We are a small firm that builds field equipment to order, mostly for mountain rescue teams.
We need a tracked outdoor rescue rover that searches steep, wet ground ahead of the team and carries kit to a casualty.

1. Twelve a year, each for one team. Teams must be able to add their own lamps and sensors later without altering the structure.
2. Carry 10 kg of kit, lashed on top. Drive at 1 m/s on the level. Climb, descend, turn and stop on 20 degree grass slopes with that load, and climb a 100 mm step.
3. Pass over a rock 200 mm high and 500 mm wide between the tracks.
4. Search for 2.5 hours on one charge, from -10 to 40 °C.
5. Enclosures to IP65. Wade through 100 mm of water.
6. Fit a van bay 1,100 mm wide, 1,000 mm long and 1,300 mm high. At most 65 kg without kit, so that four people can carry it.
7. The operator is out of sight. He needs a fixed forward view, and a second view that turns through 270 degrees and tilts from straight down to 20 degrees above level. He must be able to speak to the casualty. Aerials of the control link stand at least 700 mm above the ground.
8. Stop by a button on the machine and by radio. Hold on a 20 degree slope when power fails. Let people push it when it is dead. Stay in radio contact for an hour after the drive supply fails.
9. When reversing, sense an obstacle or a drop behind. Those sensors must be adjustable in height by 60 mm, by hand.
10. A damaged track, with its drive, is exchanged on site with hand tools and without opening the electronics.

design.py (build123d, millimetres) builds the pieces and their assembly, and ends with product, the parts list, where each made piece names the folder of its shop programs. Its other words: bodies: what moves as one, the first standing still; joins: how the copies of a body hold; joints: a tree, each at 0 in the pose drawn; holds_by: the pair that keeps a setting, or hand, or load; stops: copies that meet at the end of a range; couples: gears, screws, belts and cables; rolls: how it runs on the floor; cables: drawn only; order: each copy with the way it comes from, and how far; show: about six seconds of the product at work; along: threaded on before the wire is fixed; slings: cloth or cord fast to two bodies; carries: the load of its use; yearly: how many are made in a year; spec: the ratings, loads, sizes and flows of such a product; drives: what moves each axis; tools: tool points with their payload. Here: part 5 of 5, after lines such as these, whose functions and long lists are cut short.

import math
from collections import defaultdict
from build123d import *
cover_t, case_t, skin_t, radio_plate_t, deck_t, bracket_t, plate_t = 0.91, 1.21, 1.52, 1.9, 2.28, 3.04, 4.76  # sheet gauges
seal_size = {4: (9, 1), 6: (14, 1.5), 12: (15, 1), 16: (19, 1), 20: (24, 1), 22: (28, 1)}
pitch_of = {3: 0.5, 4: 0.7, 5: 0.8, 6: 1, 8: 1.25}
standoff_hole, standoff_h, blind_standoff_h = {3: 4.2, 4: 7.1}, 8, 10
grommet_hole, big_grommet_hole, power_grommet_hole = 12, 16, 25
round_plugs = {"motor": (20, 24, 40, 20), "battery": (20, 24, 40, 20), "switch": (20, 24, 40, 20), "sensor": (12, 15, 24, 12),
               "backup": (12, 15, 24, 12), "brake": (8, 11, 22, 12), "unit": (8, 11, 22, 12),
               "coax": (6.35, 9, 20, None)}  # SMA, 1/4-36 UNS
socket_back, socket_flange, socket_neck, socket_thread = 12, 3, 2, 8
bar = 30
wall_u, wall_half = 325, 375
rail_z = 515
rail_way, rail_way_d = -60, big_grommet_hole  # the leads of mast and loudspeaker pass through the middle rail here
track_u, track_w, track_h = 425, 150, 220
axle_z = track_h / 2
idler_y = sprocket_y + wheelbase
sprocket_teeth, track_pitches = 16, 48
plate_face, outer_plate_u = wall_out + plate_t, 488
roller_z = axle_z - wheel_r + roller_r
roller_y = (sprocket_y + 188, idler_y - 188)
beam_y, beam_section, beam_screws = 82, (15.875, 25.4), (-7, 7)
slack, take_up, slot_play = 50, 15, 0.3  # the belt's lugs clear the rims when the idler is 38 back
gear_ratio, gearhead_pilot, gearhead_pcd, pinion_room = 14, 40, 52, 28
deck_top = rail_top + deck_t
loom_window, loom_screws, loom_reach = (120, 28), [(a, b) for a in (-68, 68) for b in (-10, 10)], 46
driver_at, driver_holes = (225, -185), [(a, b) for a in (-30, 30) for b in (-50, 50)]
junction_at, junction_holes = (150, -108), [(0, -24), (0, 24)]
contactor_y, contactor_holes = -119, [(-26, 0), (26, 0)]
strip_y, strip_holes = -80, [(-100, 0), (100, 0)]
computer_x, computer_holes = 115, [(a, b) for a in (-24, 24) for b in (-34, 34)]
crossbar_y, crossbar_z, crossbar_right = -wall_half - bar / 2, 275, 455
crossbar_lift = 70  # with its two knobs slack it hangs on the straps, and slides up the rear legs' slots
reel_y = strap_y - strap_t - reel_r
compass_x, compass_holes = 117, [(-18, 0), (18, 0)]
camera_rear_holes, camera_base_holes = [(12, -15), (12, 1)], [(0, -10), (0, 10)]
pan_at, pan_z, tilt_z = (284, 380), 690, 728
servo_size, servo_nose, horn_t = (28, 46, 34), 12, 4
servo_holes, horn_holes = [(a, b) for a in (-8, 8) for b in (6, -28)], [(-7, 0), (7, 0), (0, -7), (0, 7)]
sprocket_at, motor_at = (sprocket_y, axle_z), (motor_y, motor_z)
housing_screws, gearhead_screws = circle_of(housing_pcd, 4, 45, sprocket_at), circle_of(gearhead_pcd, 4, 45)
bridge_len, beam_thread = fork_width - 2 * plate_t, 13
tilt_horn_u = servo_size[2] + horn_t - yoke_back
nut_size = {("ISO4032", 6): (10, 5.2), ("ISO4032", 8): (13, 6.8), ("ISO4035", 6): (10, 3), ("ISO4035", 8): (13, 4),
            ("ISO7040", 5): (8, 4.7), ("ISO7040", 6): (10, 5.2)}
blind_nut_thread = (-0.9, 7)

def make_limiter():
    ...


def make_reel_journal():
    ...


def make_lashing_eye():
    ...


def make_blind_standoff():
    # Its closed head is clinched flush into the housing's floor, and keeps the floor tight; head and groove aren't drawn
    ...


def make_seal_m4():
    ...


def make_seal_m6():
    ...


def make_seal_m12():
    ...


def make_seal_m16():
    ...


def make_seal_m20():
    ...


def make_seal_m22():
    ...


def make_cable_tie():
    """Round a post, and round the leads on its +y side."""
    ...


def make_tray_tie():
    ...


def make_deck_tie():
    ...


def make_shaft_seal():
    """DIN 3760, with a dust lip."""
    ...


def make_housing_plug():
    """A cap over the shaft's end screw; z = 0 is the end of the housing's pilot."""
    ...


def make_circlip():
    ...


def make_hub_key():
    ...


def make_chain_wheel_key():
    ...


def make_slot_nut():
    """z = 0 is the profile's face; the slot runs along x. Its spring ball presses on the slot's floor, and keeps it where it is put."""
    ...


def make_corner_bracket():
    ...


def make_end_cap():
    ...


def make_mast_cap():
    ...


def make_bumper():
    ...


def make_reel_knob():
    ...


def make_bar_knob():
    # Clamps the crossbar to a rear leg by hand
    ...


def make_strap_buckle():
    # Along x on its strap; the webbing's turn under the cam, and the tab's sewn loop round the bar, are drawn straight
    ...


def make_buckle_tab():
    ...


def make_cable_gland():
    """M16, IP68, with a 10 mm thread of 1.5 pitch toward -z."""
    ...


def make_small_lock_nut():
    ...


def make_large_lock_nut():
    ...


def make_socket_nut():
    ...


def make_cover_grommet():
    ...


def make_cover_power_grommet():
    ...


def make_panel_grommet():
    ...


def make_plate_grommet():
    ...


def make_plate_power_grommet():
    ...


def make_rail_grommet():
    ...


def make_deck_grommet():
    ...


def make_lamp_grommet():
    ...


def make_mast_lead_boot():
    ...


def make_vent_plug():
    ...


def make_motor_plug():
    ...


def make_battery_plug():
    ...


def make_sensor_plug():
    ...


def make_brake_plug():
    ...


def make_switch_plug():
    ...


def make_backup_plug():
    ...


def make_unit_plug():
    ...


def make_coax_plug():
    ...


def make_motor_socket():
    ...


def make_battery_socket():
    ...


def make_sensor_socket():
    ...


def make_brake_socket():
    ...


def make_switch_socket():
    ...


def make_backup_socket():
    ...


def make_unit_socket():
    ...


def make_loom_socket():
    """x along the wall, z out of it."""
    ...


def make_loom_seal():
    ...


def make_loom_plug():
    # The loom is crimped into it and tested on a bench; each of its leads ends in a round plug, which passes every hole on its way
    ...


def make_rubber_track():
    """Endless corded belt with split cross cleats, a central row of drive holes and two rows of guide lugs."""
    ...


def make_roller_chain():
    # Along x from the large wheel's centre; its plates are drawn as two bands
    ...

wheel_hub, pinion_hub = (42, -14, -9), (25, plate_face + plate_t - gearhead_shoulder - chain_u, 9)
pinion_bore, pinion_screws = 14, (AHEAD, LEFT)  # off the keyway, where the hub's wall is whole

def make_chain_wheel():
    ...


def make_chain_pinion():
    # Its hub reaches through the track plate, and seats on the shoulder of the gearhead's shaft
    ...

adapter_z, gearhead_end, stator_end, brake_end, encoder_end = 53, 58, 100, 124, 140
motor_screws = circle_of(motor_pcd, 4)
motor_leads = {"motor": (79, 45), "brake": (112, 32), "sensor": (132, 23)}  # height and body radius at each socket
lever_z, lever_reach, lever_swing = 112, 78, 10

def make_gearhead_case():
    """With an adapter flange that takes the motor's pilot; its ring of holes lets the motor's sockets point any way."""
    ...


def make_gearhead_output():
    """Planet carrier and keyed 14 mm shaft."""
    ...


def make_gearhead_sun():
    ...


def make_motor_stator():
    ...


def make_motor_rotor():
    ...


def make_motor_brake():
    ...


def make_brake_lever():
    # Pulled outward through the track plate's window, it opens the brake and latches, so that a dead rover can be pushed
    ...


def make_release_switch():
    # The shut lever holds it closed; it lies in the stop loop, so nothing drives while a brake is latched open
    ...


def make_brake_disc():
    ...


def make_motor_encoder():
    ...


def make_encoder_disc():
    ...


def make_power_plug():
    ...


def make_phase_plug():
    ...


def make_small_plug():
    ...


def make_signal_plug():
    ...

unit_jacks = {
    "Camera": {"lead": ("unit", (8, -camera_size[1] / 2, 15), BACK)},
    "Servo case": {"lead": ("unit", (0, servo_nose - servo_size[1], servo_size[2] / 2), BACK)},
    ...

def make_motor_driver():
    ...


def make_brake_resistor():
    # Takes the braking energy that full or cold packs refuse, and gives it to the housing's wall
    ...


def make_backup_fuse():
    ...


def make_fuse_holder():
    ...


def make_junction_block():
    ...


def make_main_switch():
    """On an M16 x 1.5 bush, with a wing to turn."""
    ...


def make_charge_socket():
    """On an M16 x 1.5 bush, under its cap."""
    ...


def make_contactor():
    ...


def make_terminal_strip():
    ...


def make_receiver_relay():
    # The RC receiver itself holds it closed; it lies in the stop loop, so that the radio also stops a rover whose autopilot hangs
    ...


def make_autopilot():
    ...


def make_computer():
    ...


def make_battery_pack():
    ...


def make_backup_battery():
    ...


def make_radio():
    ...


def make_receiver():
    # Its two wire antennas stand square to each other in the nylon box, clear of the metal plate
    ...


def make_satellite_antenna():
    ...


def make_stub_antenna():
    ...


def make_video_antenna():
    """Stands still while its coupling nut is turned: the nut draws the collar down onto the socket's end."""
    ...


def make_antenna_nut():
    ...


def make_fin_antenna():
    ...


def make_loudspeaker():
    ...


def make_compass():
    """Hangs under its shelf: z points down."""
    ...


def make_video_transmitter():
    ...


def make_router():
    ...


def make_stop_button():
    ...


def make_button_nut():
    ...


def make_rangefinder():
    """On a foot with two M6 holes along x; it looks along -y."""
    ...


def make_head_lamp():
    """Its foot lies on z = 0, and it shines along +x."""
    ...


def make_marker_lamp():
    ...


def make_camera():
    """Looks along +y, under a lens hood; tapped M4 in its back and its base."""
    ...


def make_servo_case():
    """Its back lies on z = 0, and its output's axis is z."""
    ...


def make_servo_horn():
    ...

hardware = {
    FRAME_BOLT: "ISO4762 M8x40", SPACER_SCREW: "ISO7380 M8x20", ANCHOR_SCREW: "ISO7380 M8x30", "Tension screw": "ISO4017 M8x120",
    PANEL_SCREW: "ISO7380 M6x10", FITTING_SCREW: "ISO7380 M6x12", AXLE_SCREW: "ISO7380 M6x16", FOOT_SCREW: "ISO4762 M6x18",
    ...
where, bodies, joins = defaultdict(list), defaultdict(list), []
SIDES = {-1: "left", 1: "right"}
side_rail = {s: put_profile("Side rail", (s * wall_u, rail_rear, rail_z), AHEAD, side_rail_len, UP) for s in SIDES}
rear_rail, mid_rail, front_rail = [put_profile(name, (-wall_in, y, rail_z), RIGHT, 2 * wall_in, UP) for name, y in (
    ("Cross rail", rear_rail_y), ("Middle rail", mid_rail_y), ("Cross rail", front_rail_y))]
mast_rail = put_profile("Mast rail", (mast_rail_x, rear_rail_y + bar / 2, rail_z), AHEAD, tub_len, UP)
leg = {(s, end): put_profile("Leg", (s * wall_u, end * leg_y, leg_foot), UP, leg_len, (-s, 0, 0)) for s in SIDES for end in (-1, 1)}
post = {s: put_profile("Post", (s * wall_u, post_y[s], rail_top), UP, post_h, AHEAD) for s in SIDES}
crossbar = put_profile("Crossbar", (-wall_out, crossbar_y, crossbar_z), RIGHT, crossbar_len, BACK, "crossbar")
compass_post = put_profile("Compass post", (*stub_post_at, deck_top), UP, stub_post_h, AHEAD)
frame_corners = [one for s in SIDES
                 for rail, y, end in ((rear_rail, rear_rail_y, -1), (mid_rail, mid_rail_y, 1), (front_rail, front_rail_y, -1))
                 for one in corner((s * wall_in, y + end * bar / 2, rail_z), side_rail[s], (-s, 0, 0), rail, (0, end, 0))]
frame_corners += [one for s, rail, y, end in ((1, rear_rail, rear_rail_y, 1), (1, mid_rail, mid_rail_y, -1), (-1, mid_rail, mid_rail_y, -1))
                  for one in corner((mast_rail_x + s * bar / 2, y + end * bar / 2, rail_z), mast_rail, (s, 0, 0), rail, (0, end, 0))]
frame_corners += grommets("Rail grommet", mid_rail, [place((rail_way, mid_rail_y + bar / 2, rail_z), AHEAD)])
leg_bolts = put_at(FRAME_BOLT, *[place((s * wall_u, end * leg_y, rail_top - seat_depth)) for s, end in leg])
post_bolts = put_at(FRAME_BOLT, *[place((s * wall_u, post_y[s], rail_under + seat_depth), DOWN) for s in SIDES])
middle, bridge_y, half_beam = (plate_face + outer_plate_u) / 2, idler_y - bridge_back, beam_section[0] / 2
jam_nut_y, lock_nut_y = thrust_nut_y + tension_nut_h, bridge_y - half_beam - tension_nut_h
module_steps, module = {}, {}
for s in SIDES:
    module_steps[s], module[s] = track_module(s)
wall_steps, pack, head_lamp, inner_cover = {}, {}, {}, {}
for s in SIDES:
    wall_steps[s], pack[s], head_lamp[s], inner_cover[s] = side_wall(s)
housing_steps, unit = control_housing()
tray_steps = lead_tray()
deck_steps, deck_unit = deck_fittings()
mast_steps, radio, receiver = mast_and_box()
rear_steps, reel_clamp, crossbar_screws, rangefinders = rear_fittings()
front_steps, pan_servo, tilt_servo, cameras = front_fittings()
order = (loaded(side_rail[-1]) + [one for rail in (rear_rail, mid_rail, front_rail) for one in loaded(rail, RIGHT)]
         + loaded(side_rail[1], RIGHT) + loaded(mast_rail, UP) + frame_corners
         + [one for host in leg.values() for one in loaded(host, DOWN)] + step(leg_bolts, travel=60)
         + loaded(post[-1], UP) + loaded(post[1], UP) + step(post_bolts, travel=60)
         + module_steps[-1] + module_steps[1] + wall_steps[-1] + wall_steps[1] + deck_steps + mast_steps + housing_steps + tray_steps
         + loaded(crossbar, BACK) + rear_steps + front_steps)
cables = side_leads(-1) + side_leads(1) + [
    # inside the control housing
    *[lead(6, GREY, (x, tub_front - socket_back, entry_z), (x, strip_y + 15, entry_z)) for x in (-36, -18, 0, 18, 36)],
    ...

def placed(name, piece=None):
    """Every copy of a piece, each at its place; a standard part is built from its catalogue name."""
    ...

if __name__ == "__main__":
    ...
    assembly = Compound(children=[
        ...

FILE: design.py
        *placed("Limiter", make_limiter()),  # Limiter
        *placed("Reel journal", make_reel_journal()),  # Reel journal
        *placed("Lashing eye", make_lashing_eye()),  # Lashing eye
        *placed("Blind standoff", make_blind_standoff()),  # Blind standoff
        *placed("Seal M4", make_seal_m4()),  # Seal M4
        *placed("Seal M6", make_seal_m6()),  # Seal M6
        *placed("Seal M12", make_seal_m12()),  # Seal M12
        *placed("Seal M16", make_seal_m16()),  # Seal M16
        *placed("Seal M20", make_seal_m20()),  # Seal M20
        *placed("Seal M22", make_seal_m22()),  # Seal M22
        *placed("Cable tie", make_cable_tie()),  # Cable tie
        *placed("Tray tie", make_tray_tie()),  # Tray tie
        *placed("Deck tie", make_deck_tie()),  # Deck tie
        *placed("Shaft seal", make_shaft_seal()),  # Shaft seal
        *placed("Housing plug", make_housing_plug()),  # Housing plug
        *placed("Circlip", make_circlip()),  # Circlip
        *placed("Hub key", make_hub_key()),  # Hub key
        *placed("Chain wheel key", make_chain_wheel_key()),  # Chain wheel key
        *placed("Slot nut", make_slot_nut()),  # Slot nut
        *placed("Corner bracket", make_corner_bracket()),  # Corner bracket
        *placed("End cap", make_end_cap()),  # End cap
        *placed("Mast cap", make_mast_cap()),  # Mast cap
        *placed("Bumper", make_bumper()),  # Bumper
        *placed("Reel knob", make_reel_knob()),  # Reel knob
        *placed("Bar knob", make_bar_knob()),  # Bar knob
        *placed("Strap buckle", make_strap_buckle()),  # Strap buckle
        *placed("Buckle tab", make_buckle_tab()),  # Buckle tab
        *placed("Cable gland", make_cable_gland()),  # Cable gland
        *placed("Small lock nut", make_small_lock_nut()),  # Small lock nut
        *placed("Large lock nut", make_large_lock_nut()),  # Large lock nut
        *placed("Socket nut", make_socket_nut()),  # Socket nut
        *placed("Vent plug", make_vent_plug()),  # Vent plug
        *placed("Cover grommet", make_cover_grommet()),  # Cover grommet
        *placed("Cover power grommet", make_cover_power_grommet()),  # Cover power grommet
        *placed("Plate grommet", make_plate_grommet()),  # Plate grommet
        *placed("Plate power grommet", make_plate_power_grommet()),  # Plate power grommet
        *placed("Rail grommet", make_rail_grommet()),  # Rail grommet
        *placed("Panel grommet", make_panel_grommet()),  # Panel grommet
        *placed("Lamp grommet", make_lamp_grommet()),  # Lamp grommet
        *placed("Deck grommet", make_deck_grommet()),  # Deck grommet
        *placed("Mast lead boot", make_mast_lead_boot()),  # Mast lead boot
        *placed("Loom socket", make_loom_socket()),  # Loom socket
        *placed("Loom seal", make_loom_seal()),  # Loom seal
        *placed("Loom plug", make_loom_plug()),  # Loom plug
        *placed("Rubber track", make_rubber_track()),  # Rubber track
        *placed("Roller chain", make_roller_chain()),  # Roller chain
        *placed("Chain wheel", make_chain_wheel()),  # Chain wheel
        *placed("Chain pinion", make_chain_pinion()),  # Chain pinion
        *placed("Gearhead case", make_gearhead_case()),  # Gearhead case
        *placed("Gearhead output", make_gearhead_output()),  # Gearhead output
        *placed("Gearhead sun", make_gearhead_sun()),  # Gearhead sun
        *placed("Motor stator", make_motor_stator()),  # Motor stator
        *placed("Motor rotor", make_motor_rotor()),  # Motor rotor
        *placed("Motor brake", make_motor_brake()),  # Motor brake
        *placed("Brake lever", make_brake_lever()),  # Brake lever
        *placed("Release switch", make_release_switch()),  # Release switch
        *placed("Brake disc", make_brake_disc()),  # Brake disc
        *placed("Encoder disc", make_encoder_disc()),  # Encoder disc
        *placed("Motor encoder", make_motor_encoder()),  # Motor encoder
        *placed("Motor plug", make_motor_plug()),  # Motor plug
        *placed("Battery plug", make_battery_plug()),  # Battery plug
        *placed("Sensor plug", make_sensor_plug()),  # Sensor plug
        *placed("Brake plug", make_brake_plug()),  # Brake plug
        *placed("Switch plug", make_switch_plug()),  # Switch plug
        *placed("Backup plug", make_backup_plug()),  # Backup plug
        *placed("Unit plug", make_unit_plug()),  # Unit plug
        *placed("Coax plug", make_coax_plug()),  # Coax plug
        *placed("Motor socket", make_motor_socket()),  # Motor socket
        *placed("Battery socket", make_battery_socket()),  # Battery socket
        *placed("Sensor socket", make_sensor_socket()),  # Sensor socket
        *placed("Brake socket", make_brake_socket()),  # Brake socket
        *placed("Switch socket", make_switch_socket()),  # Switch socket
        *placed("Backup socket", make_backup_socket()),  # Backup socket
        *placed("Unit socket", make_unit_socket()),  # Unit socket
        *placed("Power plug", make_power_plug()),  # Power plug
        *placed("Phase plug", make_phase_plug()),  # Phase plug
        *placed("Small plug", make_small_plug()),  # Small plug
        *placed("Signal plug", make_signal_plug()),  # Signal plug
        *placed("Motor driver", make_motor_driver()),  # Motor driver
        *placed("Brake resistor", make_brake_resistor()),  # Brake resistor
        *placed("Fuse holder", make_fuse_holder()),  # Fuse holder
        *placed("Backup fuse", make_backup_fuse()),  # Backup fuse
        *placed("Junction block", make_junction_block()),  # Junction block
        *placed("Main switch", make_main_switch()),  # Main switch
        *placed("Charge socket", make_charge_socket()),  # Charge socket
        *placed("Contactor", make_contactor()),  # Contactor
        *placed("Terminal strip", make_terminal_strip()),  # Terminal strip
        *placed("Autopilot", make_autopilot()),  # Autopilot
        *placed("Computer", make_computer()),  # Computer
        *placed("Battery pack", make_battery_pack()),  # Battery pack
        *placed("Backup battery", make_backup_battery()),  # Backup battery

        *placed("Radio", make_radio()),  # Radio
        *placed("Receiver", make_receiver()),  # Receiver
        *placed("Receiver relay", make_receiver_relay()),  # Receiver relay
        *placed("Satellite antenna", make_satellite_antenna()),  # Satellite antenna
        *placed("Stub antenna", make_stub_antenna()),  # Stub antenna
        *placed("Video antenna", make_video_antenna()),  # Video antenna
        *placed("Antenna nut", make_antenna_nut()),  # Antenna nut
        *placed("Fin antenna", make_fin_antenna()),  # Fin antenna
        *placed("Loudspeaker", make_loudspeaker()),  # Loudspeaker
        *placed("Compass", make_compass()),  # Compass
        *placed("Video transmitter", make_video_transmitter()),  # Video transmitter
        *placed("Router", make_router()),  # Router
        *placed("Stop button", make_stop_button()),  # Stop button
        *placed("Button nut", make_button_nut()),  # Button nut
        *placed("Rangefinder", make_rangefinder()),  # Rangefinder
        *placed("Head lamp", make_head_lamp()),  # Head lamp
        *placed("Marker lamp", make_marker_lamp()),  # Marker lamp
        *placed("Camera", make_camera()),  # Camera
        *placed("Servo case", make_servo_case()),  # Servo case
        *placed("Servo horn", make_servo_horn()),  # Servo horn
    ])


# ================================================================ the product
def made(name, material, finish, **more):
    return name, {"folder": name.lower().replace(" ", "_"), "material": material, "finish": finish, **more}


def bought(name, what, material, finish, grams, threads=(), **more):
    return name, {"bought": what, "material": material, "finish": finish, "grams": grams,
                  **({"threads": list(threads)} if threads else {}), **more}


def thread(d, start, end, male=False, pitch=None):
    return {"male": male, "d": d, "pitch": pitch or pitch_of[d], "from": list(start), "to": list(end)}


def threads_up(d, points, z0, z1):
    return [thread(d, (*p, z0), (*p, z1)) for p in points]


def coupling(name, start, end, male=True):
    """The thread between a round plug and its socket."""
    return [thread(round_plugs[name][0], start, end, male, 0.706 if name == "coax" else 1)]


def socket_thread_of(name):
    z, r = motor_leads[name]
    return coupling(name, (-r - socket_neck, 0, z), (-r - socket_neck - socket_thread, 0, z))


def jack_threads(name):
    return [one for kind, point, way in unit_jacks[name].values()
            for one in coupling(kind, *[tuple(Vector(point) + Vector(way) * (socket_neck + z)) for z in (0, socket_thread)])]


def fine(d, z0, z1, male=True):
    """The 1.5 mm thread of glands and panel studs, EN 60423."""
    return [thread(d, (0, 0, z0), (0, 0, z1), male, 1.5)]


SHEET, BAR, PROFILE = "aluminium 5052-H32", "aluminium 6061-T6", "aluminium 6063-T6"
ACETAL, STAINLESS = "acetal (POM)", "stainless steel 303"
WHITE, BLACK, BRIGHT = "white paint", "black anodised", "aluminium"
LOOM = "70-way socket with flange seal, 13 A a contact, IP67"
# contacts, and the grams of plug and socket
CONTACTS = {"motor": ("3-pole 30 A", 30, 16), "battery": ("2-pole 40 A", 30, 16), "switch": ("8-pole 10 A", 30, 16),
            "sensor": ("8-pole 2 A", 12, 8), "backup": ("4-pole 12 A", 12, 8), "brake": ("4-pole 4 A", 7, 7), "unit": ("6-pole 2 A", 7, 7)}
BUCKLE = "cam buckle clip for 20 mm webbing, with sewn-on fixing tab"
VIDEO_ANTENNA = "right-angle stub antenna 5.7 GHz, with SMA coupling nut"
GEARHEAD = "sealed two-stage planetary gearbox 14:1, 60 mm, 25 N m"
MOTOR = ("sealed brushless motor 24 V 220 W, 0.7 N m at 3000 rpm, with Hall sensors, encoder, "
         "and 1 N m spring brake with latching hand release and its 3 A monitoring contact")
SERVO = "waterproof bus servo 12 V, 0.5 N m rated, 1.5 N m peak, with magnetic encoder"

pieces = dict([
    *[made(name, PROFILE, BRIGHT) for name in ("Side rail", "Cross rail", "Middle rail", "Mast rail", "Leg", "Post", "Compass post")],
    made("Crossbar", PROFILE, WHITE), made("Gusset", SHEET, BRIGHT), made("Deck", SHEET, WHITE), made("Chain cover", SHEET, WHITE),
    *[made(f"{side} {what}", SHEET, WHITE) for side in ("Left", "Right") for what in ("inner cover", "side panel", "battery case")],
    made("Battery lid", SHEET, "#e2e2e6 paint"), made("Battery gasket", "foam", "black rubber"),
    made("Bumper block", PROFILE, BLACK), made("Belt skid", ACETAL, "black plastic"), made("Motor plate", SHEET, BLACK),
    made("Chain case", "PA12", "black paint"), made("Chain gasket", "foam", "black rubber"),
    made("Switch box", "PA12", WHITE), made("Switch gasket", "foam", "black rubber"),
    made("Inner track plate", SHEET, BLACK), made("Outer track plate", SHEET, BLACK), made("Bearing housing", BAR, BLACK),
    made("Drive shaft", STAINLESS, "stainless steel"), made("Sprocket hub", BAR, BLACK), made("Sprocket", ACETAL, "black plastic"),
    made("Wheel half", ACETAL, "black plastic"), made("Idler hub", BAR, BLACK), made("Road roller", ACETAL, "black plastic"),
    made("Roller axle", STAINLESS, "stainless steel"), made("Idler axle", STAINLESS, "stainless steel"),
    made("Bearing sleeve", BAR, BLACK), made("Roller sleeve", BAR, BLACK), made("Idler sleeve", BAR, BLACK),
    made("Bolt sleeve", BAR, BLACK), made("Plate spacer", BAR, BLACK),
    made("Tension beam", BAR, BLACK), made("Fork arm", SHEET, BLACK),
    made("Fork bridge", BAR, BLACK, threads=[thread(8, (half_beam, 0, 0), (-half_beam, 0, 0))]
         + [thread(5, (0, d, end * bridge_len / 2), (0, d, end * (bridge_len / 2 - beam_thread))) for end in (-1, 1) for d in beam_screws]),
    made("Control housing", SHEET, WHITE), made("Housing lid", SHEET, WHITE), made("Housing gasket", "foam", "black rubber"),
    made("Fuse hatch", SHEET, WHITE), made("Hatch gasket", "foam", "black rubber"), made("Lead tray", SHEET, WHITE),
    made("Electronics plate", SHEET, BRIGHT), made("Power board", "FR4", "green"), made("Autopilot pad", "foam", "#333333 plastic"),
    made("Strap lug", "stainless steel 304", "stainless steel"), made("Left strap", "fabric", "black"),
    made("Right strap", "fabric", "black"),
    made("Strap anchor", "PA12", "black plastic"), made("Reel bracket", SHEET, BRIGHT), made("Reel spool", BAR, BRIGHT),
    made("Mast", BAR, BRIGHT), made("Mast foot", BAR, BRIGHT), made("Mast clamp", BAR, BRIGHT),
    made("Radio box", "PA12", "#e3e9fb paint"), made("Radio door", "PA12", "#cdd5f0 paint"),
    made("Door gasket", "foam", "#c8ccd8 plastic"), made("Backup gasket", "foam", "#c8ccd8 plastic"),
    made("Box window", "acrylic", "#7484b8 plastic"), made("Window tape", "foam", "#c8ccd8 plastic"), made("Radio plate", SHEET, BRIGHT),
    made("Backup case", "PA12", WHITE), made("Backup lid", "PA12", WHITE), made("Handle", "stainless steel 304", "stainless steel"),
    made("Antenna plinth", "PA12", WHITE), made("Speaker hood", "PA12", WHITE), made("Compass shelf", SHEET, WHITE),
    made("Sight rod", "stainless steel 304", "stainless steel"), made("Sight disc", "acrylic", "#d6cb6e plastic"),
    made("Rod plate", SHEET, BRIGHT),
    made("Camera plate", SHEET, WHITE), made("Marker plate", SHEET, BRIGHT), made("Gimbal bracket", SHEET, BLACK),
    made("Gimbal guard", SHEET, BRIGHT), made("Pan yoke", "PA12", WHITE), made("Camera saddle", SHEET, BLACK),

    *[(name, {"bought": code, "material": material, "finish": finish}) for name, code in hardware.items()
      for material, finish in [{"Insert": ("brass", "brass"), "O-ring": ("rubber EPDM", "black rubber")}.get(
          name, ("stainless steel 304", "stainless steel"))]],
    *[bought(f"{kind} bearing {ring_name}", f"ball bearing {code}-2RS, sealed and greased", "bearing steel 100Cr6", "steel", grams)
      for kind, code, rings in (("Shaft", 6004, (23, 46)), ("Wheel", 6201, (11, 26)))
      for ring_name, grams in zip(("inner", "outer"), rings)],
    bought("Limiter", "compression limiter 6.6 x 10 x 5", "stainless steel 304", "stainless steel", 1.8),
    bought("Reel journal", "spacer ring 8.4 x 12 x 4", "stainless steel 304", "stainless steel", 1.8),
    bought("Lashing eye", "eye bolt DIN 580 M6", "stainless steel 304", "stainless steel", 28, [thread(6, (0, 0, 0), (0, 0, -13), True)]),
    bought("Wide washer", "wide washer ISO 7093 M6", "stainless steel 304", "stainless steel", 2.8),
    bought("End washer", "wide washer ISO 7093 M8", "stainless steel 304", "stainless steel", 6.3),
    bought("Idler ring", "spacer ring 12.2 x 16 x 4", "stainless steel 304", "stainless steel", 2.7),
    bought("Blind clinch nut", "self-clinching blind nut M6, closed end", "stainless steel 304", "stainless steel", 5,
           threads_up(6, [(0, 0)], *blind_nut_thread)),
    bought("Motor plate ring", "O-ring 93 x 2", "rubber NBR", "black rubber", 1.1),
    bought("Stop washer", "spacer washer 6.4 x 12 x 2", "stainless steel 304", "stainless steel", 1.3),
    bought("Blind standoff", "self-clinching blind standoff M4 x 10", "stainless steel 304", "stainless steel", 2.4,
           threads_up(4, [(0, 0)], blind_standoff_h, 2)),
    *[bought(f"Seal M{size}", f"{'bonded sealing washer' if size < 12 else 'flat gland seal'} M{size}", "rubber EPDM", "black rubber", 0.5)
      for size in seal_size],
    bought("Cable tie", "cable tie 4.8 x 200, UV-stable", "PA6", "black plastic", 1.2, flexible=True),
    *[bought(f"{what} tie", f"push-mount cable tie for a 6.5 mm hole in {sheet:.1f} mm sheet, UV-stable", "PA6", "black plastic", 1.3,
             flexible=True) for what, sheet in (("Tray", cover_t), ("Deck", deck_t))],
    bought("Shaft seal", "double-lip shaft seal 25 x 42 x 7", "rubber NBR", "black rubber", 10),
    bought("Housing plug", "sealing cap 35", "rubber NBR", "black rubber", 4),
    bought("Circlip", "circlip DIN 471 25 x 1.2", "stainless spring steel 301", "stainless steel", 2, flexible=True),
    bought("Hub key", "parallel key DIN 6885 A 8 x 7 x 50", "stainless steel 304", "stainless steel", 21),
    bought("Chain wheel key", "parallel key DIN 6885 A 6 x 6 x 16", "stainless steel 304", "stainless steel", 4),
    bought("Slot nut", "slot nut M6 with spring ball, for 8 mm slots", "stainless steel 304", "stainless steel", 8,
           [thread(6, (0, 0, -0.6), (0, 0, -8))]),
    bought("Corner bracket", "die-cast corner bracket 28 x 28 for 30 mm profile", "aluminium A380", "#3a3a40 paint", 19),
    bought("End cap", "end cap for 30 x 30 profile", "PA6-GF30", "#dfe2e6 plastic", 3),
    bought("Mast cap", "ribbed tube plug 28.6", "LDPE", "#dfe2e6 plastic", 4),
    bought("Bumper", "hollow D fender 30 x 45 x 165 with fixing strip", "rubber EPDM", "black rubber", 150),
    bought("Reel knob", "star knob 56 with M8 x 18 stud, nylon patch", "PA6-GF30", "black plastic", 45,
           [thread(8, (0, 0, 0), (0, 0, -18), True)]),
    bought("Bar knob", "star knob 32 with M6 x 40 stud, nylon patch", "PA6-GF30", "black plastic", 20,
           [thread(6, (0, 0, 0), (0, 0, -40), True)]),
    bought("Strap buckle", BUCKLE, ACETAL, "black plastic", 9), bought("Buckle tab", BUCKLE, "fabric", "black", 2),
    bought("Cable gland", "cable gland M16 x 1.5, long thread, IP68", "PA6", "black plastic", 7, fine(16, 0, -10)),
    bought("Small lock nut", "gland lock nut M12 x 1.5", "PA6", "black plastic", 1, fine(12, 0, 4, False)),
    bought("Large lock nut", "gland lock nut M16 x 1.5", "PA6", "black plastic", 1, fine(16, 0, 4, False)),
    bought("Vent plug", "membrane pressure vent M12 x 1.5", "PA6", "#cfd2d6 plastic", 3, fine(12, 0, -10)),
    bought("Socket nut", "lock nut M20 x 1.5", "PA6", "black plastic", 2, fine(20, 0, 4, False)),
    *[bought(f"{what} grommet", f"split grommet for a {hole} mm hole in a {wall:.3g} mm wall",
             "rubber EPDM", "black rubber", grams)
      for what, hole, wall, grams in (("Cover", big_grommet_hole, 0.9, 1), ("Cover power", power_grommet_hole, 0.9, 2),
                                      ("Plate", big_grommet_hole, 4.8, 2), ("Plate power", power_grommet_hole, 4.8, 4),
                                      ("Panel", power_grommet_hole, 1.5, 2), ("Lamp", grommet_hole, 1.5, 1), ("Deck", grommet_hole, 2.3, 1),
                                      ("Rail", rail_way_d, bar, 3))],
    bought("Mast lead boot", "slit sleeve grommet for a 16 mm hole", "rubber EPDM", "#3f8577 plastic", 9),
    bought("Loom socket", LOOM, "PBT-GF30 V0", "black plastic", 90, threads_up(4, loom_screws, 0, 8)),
    bought("Loom seal", LOOM, "rubber EPDM", "black rubber", 2),
    bought("Loom plug", "70-way latching plug with crimp contacts, 13 A a contact, IP67", "PBT-GF30 V0", "black plastic", 100),
    bought("Rubber track", f"rubber track belt 150 x 35.3 x {track_pitches}, corded", "rubber NR", "#1d1d1f rubber", 3340),
    bought("Roller chain", "roller chain ISO 606 06B-1, 74 links, zinc-nickel plated", "steel C45", "zinc steel", 290),
    bought("Chain wheel", "chain wheel 06B, 24 teeth, bore 20 with keyway, zinc plated", "steel C45", "zinc steel", 260,
           [thread(5, (21, 0, wheel_hub[2]), (12.8, 0, wheel_hub[2]))]),
    bought("Chain pinion", "chain wheel 06B, 12 teeth, bore 14 with keyway, zinc plated", "steel C45", "zinc steel", 70,
           [thread(5, *[(x * d / 2, y * d / 2, pinion_hub[2]) for d in (pinion_hub[0], pinion_bore)]) for x, y, _ in pinion_screws]),
    bought("Gearhead case", GEARHEAD, "steel C45", "#3b3b40 paint", 600, threads_up(5, gearhead_screws, 0, 10)),
    bought("Gearhead output", GEARHEAD, "steel C45", "steel", 280), bought("Gearhead sun", GEARHEAD, "steel C45", "steel", 13),
    bought("Motor stator", MOTOR, BAR, BLACK, 680, threads_up(4, motor_screws, gearhead_end, gearhead_end + 10)
           + socket_thread_of("motor")),
    bought("Motor rotor", MOTOR, "steel C45", "steel", 320),
    bought("Motor brake", MOTOR, "steel C45", "#3b3b40 paint", 300, socket_thread_of("brake")),
    bought("Brake lever", MOTOR, "steel C45", "#3b3b40 paint", 45), bought("Release switch", MOTOR, "PBT-GF30", "black plastic", 3),
    bought("Brake disc", MOTOR, "steel C45", "steel", 30), bought("Encoder disc", MOTOR, "PC", "black plastic", 3),
    bought("Motor encoder", MOTOR, BAR, BLACK, 35, socket_thread_of("sensor")),
    *[bought(f"{name.capitalize()} plug", f"M{round_plugs[name][0]} plug, {contacts}, keyed, IP67", "PA6", "black plastic", grams,
             coupling(name, (0, 0, 0), (0, 0, socket_thread), False)) for name, (contacts, grams, _) in CONTACTS.items()],
    *[bought(f"{name.capitalize()} socket", f"M{round_plugs[name][0]} panel socket, {contacts}, keyed, IP67", "PA6", "black plastic",
             grams, fine(round_plugs[name][3], 0, -socket_back)
             + coupling(name, *[(0, 0, socket_flange + socket_neck + z) for z in (0, socket_thread)]))
      for name, (contacts, _, grams) in CONTACTS.items()],
    bought("Coax plug", "SMA plug, IP67", "brass C360", "brass", 4, coupling("coax", (0, 0, 0), (0, 0, socket_thread), False)),
    bought("Power plug", "polarised two-pole power plug 30 A", "PA6", "#d9b820 plastic", 7),
    bought("Phase plug", "polarised three-pole motor plug 30 A", "PA6", "#d9b820 plastic", 8),
    bought("Small plug", "polarised two-pole power plug 15 A", "PA6", "#d9b820 plastic", 3),
    bought("Signal plug", "keyed signal plug 3 A", "PA6", "white plastic", 2),
    bought("Motor driver", "brushless motor driver 24 V, 15 A, 30 A peak, with regenerative braking, 31 V brake chopper and 30 A fuse",
           BAR, BLACK, 260, threads_up(4, driver_holes, 0, 10)),
    bought("Brake resistor", "flat braking resistor 3.3 ohm, aluminium-clad, for 100 W on a wall", BAR, BRIGHT, 90),
    bought("Fuse holder", "MIDI fuse holder with 30 A 58 V fuse", "PBT-GF30 V0", "black plastic", 35),
    bought("Backup fuse", "mini blade fuse holder with 7.5 A fuse", "PBT-GF30 V0", "black plastic", 8),
    bought("Junction block", "two-pole stud block 60 A", "PBT-GF30 V0", "black plastic", 50,
           threads_up(4, junction_holes, 0, 10)),
    bought("Main switch", "two-pole rotary switch 32 V 10 A, IP67", "PA6 V0", "black plastic", 20, fine(16, 0, -10)),
    bought("Charge socket", "four-pole charging socket 10 A, IP67, with cap", "PA6 V0", "black plastic", 12, fine(16, 0, -10)),
    bought("Contactor", "DC contactor 60 A, 24 V 3 W coil, with bypass diode", "PBT-GF30 V0", "black plastic",
           170, threads_up(4, contactor_holes, 0, 10)),
    bought("Terminal strip", "terminal strip, 10 A a way, with eleven mini blade fuses of 1 to 10 A", "PA6 V0", "#8f949a plastic", 170,
           threads_up(4, strip_holes, 0, 10)),
    bought("Autopilot", "ArduPilot autopilot with IMU and outputs at 5 V level, 5 V 2 W", "ABS", "#d9661f plastic", 75),
    bought("Computer", "companion computer in a cooling case, 5 V 7 W", BAR, BLACK, 140, threads_up(3, computer_holes, 0, 10)),
    bought("Battery pack", "lithium battery pack 25.2 V 25 Ah, with BMS protection and thermistor", "ABS V0", "#25407a plastic", 2800),
    bought("Backup battery", "lithium backup battery 18 V 3 Ah, with BMS protection and thermistor", "ABS V0", "#25407a plastic", 280),
    bought("Radio", "long-range data radio with GNSS receiver, 12 V 4 W", BAR, BRIGHT, 330, jack_threads("Radio")),
    bought("Receiver", "RC receiver 2.4 GHz with two wire antennas, SBUS, and a servo output that goes dead with the link, 5 V 0.5 W",
           "ABS", "black plastic", 17),
    bought("Receiver relay", "RC switch with relay, 5 V, 5 A 30 V DC contact, open without a valid signal", "PBT-GF30", "black plastic", 12),
    bought("Video antenna", VIDEO_ANTENNA, "TPU", "#14141e plastic", 7),
    bought("Antenna nut", VIDEO_ANTENNA, "brass C360", "brass", 2, coupling("coax", (0, 0, 0), (0, 0, socket_thread), False)),
    bought("Satellite antenna", "GNSS dome antenna with whip, M12 stud", "ASA", "#b9bdd2 plastic", 110, fine(12, 0, -12)),
    bought("Stub antenna", "right-angle stub antenna 920 MHz, M6 bulkhead", "TPU", "#14141e plastic", 14,
           [thread(6, (0, 0, 0), (0, 0, -12), True)]),
    bought("Fin antenna", "shark-fin LTE antenna, M12 stud", "ASA", "#34365e plastic", 70, fine(12, 0, -12)),
    bought("Loudspeaker", "weatherproof active loudspeaker 12 V 3 W, with built-in amplifier and line input", "ASA", "black plastic", 70,
           jack_threads("Loudspeaker")),
    bought("Compass", "sealed compass and sensor hub, 5 V 0.5 W", "ASA", "white plastic", 50,
           threads_up(4, compass_holes, 0, 10) + jack_threads("Compass")),
    bought("Video transmitter", "sealed video transmitter 12 V 5 W", BAR, BLACK, 240, jack_threads("Video transmitter")),
    bought("Router", "sealed LTE router 12 V 3 W", BAR, "#4a4d52 paint", 180, jack_threads("Router")),
    bought("Stop button", "latching emergency stop button 22 mm, 2 NC, IP67", "PA6", "#c0281e plastic", 45, fine(22, 0, -14)),
    bought("Button nut", "panel nut M22 x 1.5", "PA6", "black plastic", 2, fine(22, 0, 6, False)),
    bought("Rangefinder", "sealed ultrasonic rangefinder 5 V 0.1 W", "ASA", "#33333c plastic", 30, jack_threads("Rangefinder")),
    bought("Head lamp", "sealed LED lamp 12 V 3 W", BAR, "#77726f paint", 55, jack_threads("Head lamp")),
    bought("Marker lamp", "sealed LED marker lamp 12 V 0.5 W, M12 stud", "PC", "white plastic", 18,
           fine(12, 0, -10) + jack_threads("Marker lamp")),
    bought("Camera", "sealed camera 12 V 2 W", BAR, "#121216 paint", 130,
           threads_up(4, camera_base_holes, -22, -15) + [thread(4, (a, -34, b), (a, -25, b)) for a, b in camera_rear_holes]
           + jack_threads("Camera")),
    bought("Servo case", SERVO, BAR, BLACK, 75, threads_up(3, servo_holes, 0, 7) + jack_threads("Servo case")),
    bought("Servo horn", SERVO, BAR, BRIGHT, 8, threads_up(3, horn_holes, servo_size[2] + horn_t, servo_size[2] + 0.2)),
])


def track_motion(s):
    """Joints, couples and the drive of one track."""
    side, parts = SIDES[s], module[s]

    def hinge(name, y, z, on="frame", u=track_u):
        return {"name": f"{side} {name}", "type": "hinge", "on": on, "moves": f"{side} {name}", "at": [s * u, y, z], "axis": [-1, 0, 0]}

    turns = 360 / pitch_of[8]  # degrees of the tension screw to one millimetre
    run_back = round((lock_nut_y - jam_nut_y - nut_size["ISO4035", 8][1]) * turns)
    loosened, on_screw = {f"{side} lock nut": run_back}, {"at": [s * middle, beam_y, axle_z], "axis": [0, -1, 0]}
    joints = [hinge("sprocket", *sprocket_at), hinge("pinion", *motor_at, u=plate_face + plate_t + 8), hinge("rotor", *motor_at),
              *[hinge(f"roller {k + 1}", y, roller_z) for k, y in enumerate(roller_y)],
              {"name": f"{side} tension", "type": "slide", "on": "frame", "moves": f"{side} fork",
               "at": [s * middle, idler_y, axle_z], "axis": [0, 1, 0],
               "range": [-slack, take_up], "after": loosened},
              {"name": f"{side} adjuster", "type": "hinge", "on": "frame", "moves": f"{side} adjuster", **on_screw,
               "range": [-slack * turns, take_up * turns], "after": loosened, "holds_by": [parts["nuts"][1], parts["bridge"]]},
              {"name": f"{side} lock nut", "type": "screw", "on": f"{side} adjuster", "moves": f"{side} lock nut",
               **on_screw, "pitch": pitch_of[8], "range": [0, run_back]},
              hinge("idler", idler_y, axle_z, f"{side} fork"),
              {"name": f"{side} brake release", "type": "hinge", "on": "frame", "moves": f"{side} brake release",
               "at": list(parts["pivot"].origin), "axis": list(-parts["pivot"].y_dir), "range": [0, lever_swing],
               "holds_by": parts["release"]}]
    couples = [{"follows": f"{side} pinion", "drive": f"{side} sprocket", "between": parts["wheels"][::-1], "belt": parts["chain"]},
               {"follows": f"{side} rotor", "drive": f"{side} pinion", "ratio": gear_ratio, "between": parts["gears"], "unit": True},
               *[{"follows": f"{side} {name}", "drive": f"{side} sprocket", "between": [wheel, parts["sprocket"]], "belt": parts["belt"]}
                 for name, wheel in zip(("idler", "roller 1", "roller 2"), [parts["idler"], *parts["rollers"]])],
               {"follows": f"{side} tension", "drive": f"{side} adjuster", "ratio": 1 / turns,
                "between": [parts["bridge"], parts["screw"]]}]
    stops = [{"joint": f"{side} tension", "at": end, "between": [parts["axle"], parts["plate"]]} for end in (-slack, take_up)]
    stops.append({"joint": f"{side} lock nut", "at": run_back, "between": parts["nuts"][::-1]})
    # 0.7 N m x 14 x 2 x 0.82 = 16 N m; 3000 rpm / 28 = 107 rpm, which is 1 m/s
    drive = {"joint": f"{side} sprocket", "by": parts["motor"], "rated": 16, "peak": 32, "speed": 640, "brake": True}
    return joints, couples, stops, [drive]


joints, couples, stops, drives = [left + right for left, right in zip(track_motion(-1), track_motion(1))]

product = {
    "name": "Tracked outdoor",
    "yearly": 12,
    "pieces": pieces,
    "bodies": dict(bodies),
    "joins": joins,
    "joints": joints + [
        {"name": "camera pan", "type": "hinge", "on": "frame", "moves": "camera yoke", "at": [*pan_at, pan_z],
         "axis": [0, 0, 1], "range": [-150, 150]},
        {"name": "camera tilt", "type": "hinge", "on": "camera yoke", "moves": "camera",
         "at": [pan_at[0] - tilt_horn_u, pan_at[1], tilt_z], "axis": [1, 0, 0], "range": [-90, 25]},
        {"name": "reel", "type": "hinge", "on": "frame", "moves": "reel", "at": [wall_u, reel_y, rail_z], "axis": [1, 0, 0],
         "holds_by": reel_clamp},
        {"name": "crossbar", "type": "slide", "on": "frame", "moves": "crossbar", "at": [0, crossbar_y, crossbar_z], "axis": [0, 0, 1],
         "range": [0, crossbar_lift], "holds_by": [crossbar, inner_cover[-1]]}],
    # a turn of the reel winds in 68 of the right strap and lifts the crossbar; the left strap is drawn through its buckle to match
    "slings": [["Right strap-1", "crossbar", "reel"], ["Left strap-1", "frame", "crossbar"]],
    "stops": stops + [{"joint": "crossbar", "at": end, "between": [crossbar_screws[0], inner_cover[-1]]} for end in (0, crossbar_lift)],
    "couples": couples,
    "drives": drives + [{"joint": "camera pan", "by": pan_servo, "rated": 0.5, "peak": 1.5, "speed": 60},
                        {"joint": "camera tilt", "by": tilt_servo, "rated": 0.5, "peak": 1.5, "speed": 60}],
    "rolls": {"along": [0, 1, 0], "wheels": [[f"{SIDES[s]} sprocket", module[s]["sprocket"]] for s in SIDES]},
    "tools": [{"on": "Deck-1", "at": [100, 90, deck_top], "payload_kg": 10}],
    "carries": [{"on": ["Deck-1"], "newtons": 100}],
    "cables": cables,
    "order": order,
    "show": [{"move": {"roll": 1000, "camera pan": 40}, "seconds": 1.8},
             {"light": True, "move": {"camera pan": 130, "camera tilt": -25}, "seconds": 1.2},
             {"move": {"camera pan": -60, "camera tilt": -65}, "seconds": 1.6},
             {"move": {"roll": 0, "camera pan": 0, "camera tilt": 0}, "seconds": 1.8}],
    "spec": {"size": [1000, 890, 1180], "grams": 52500, "volts": 25.2, "watts": 160, "ip": 65, "run_hours": 2.5,
             "use": "vehicle, outdoor, wet", "celsius": [-10, 40],
             "loads": [{"joint": f"{side} sprocket", "newton_metres": 32} for side in SIDES.values()]},
}
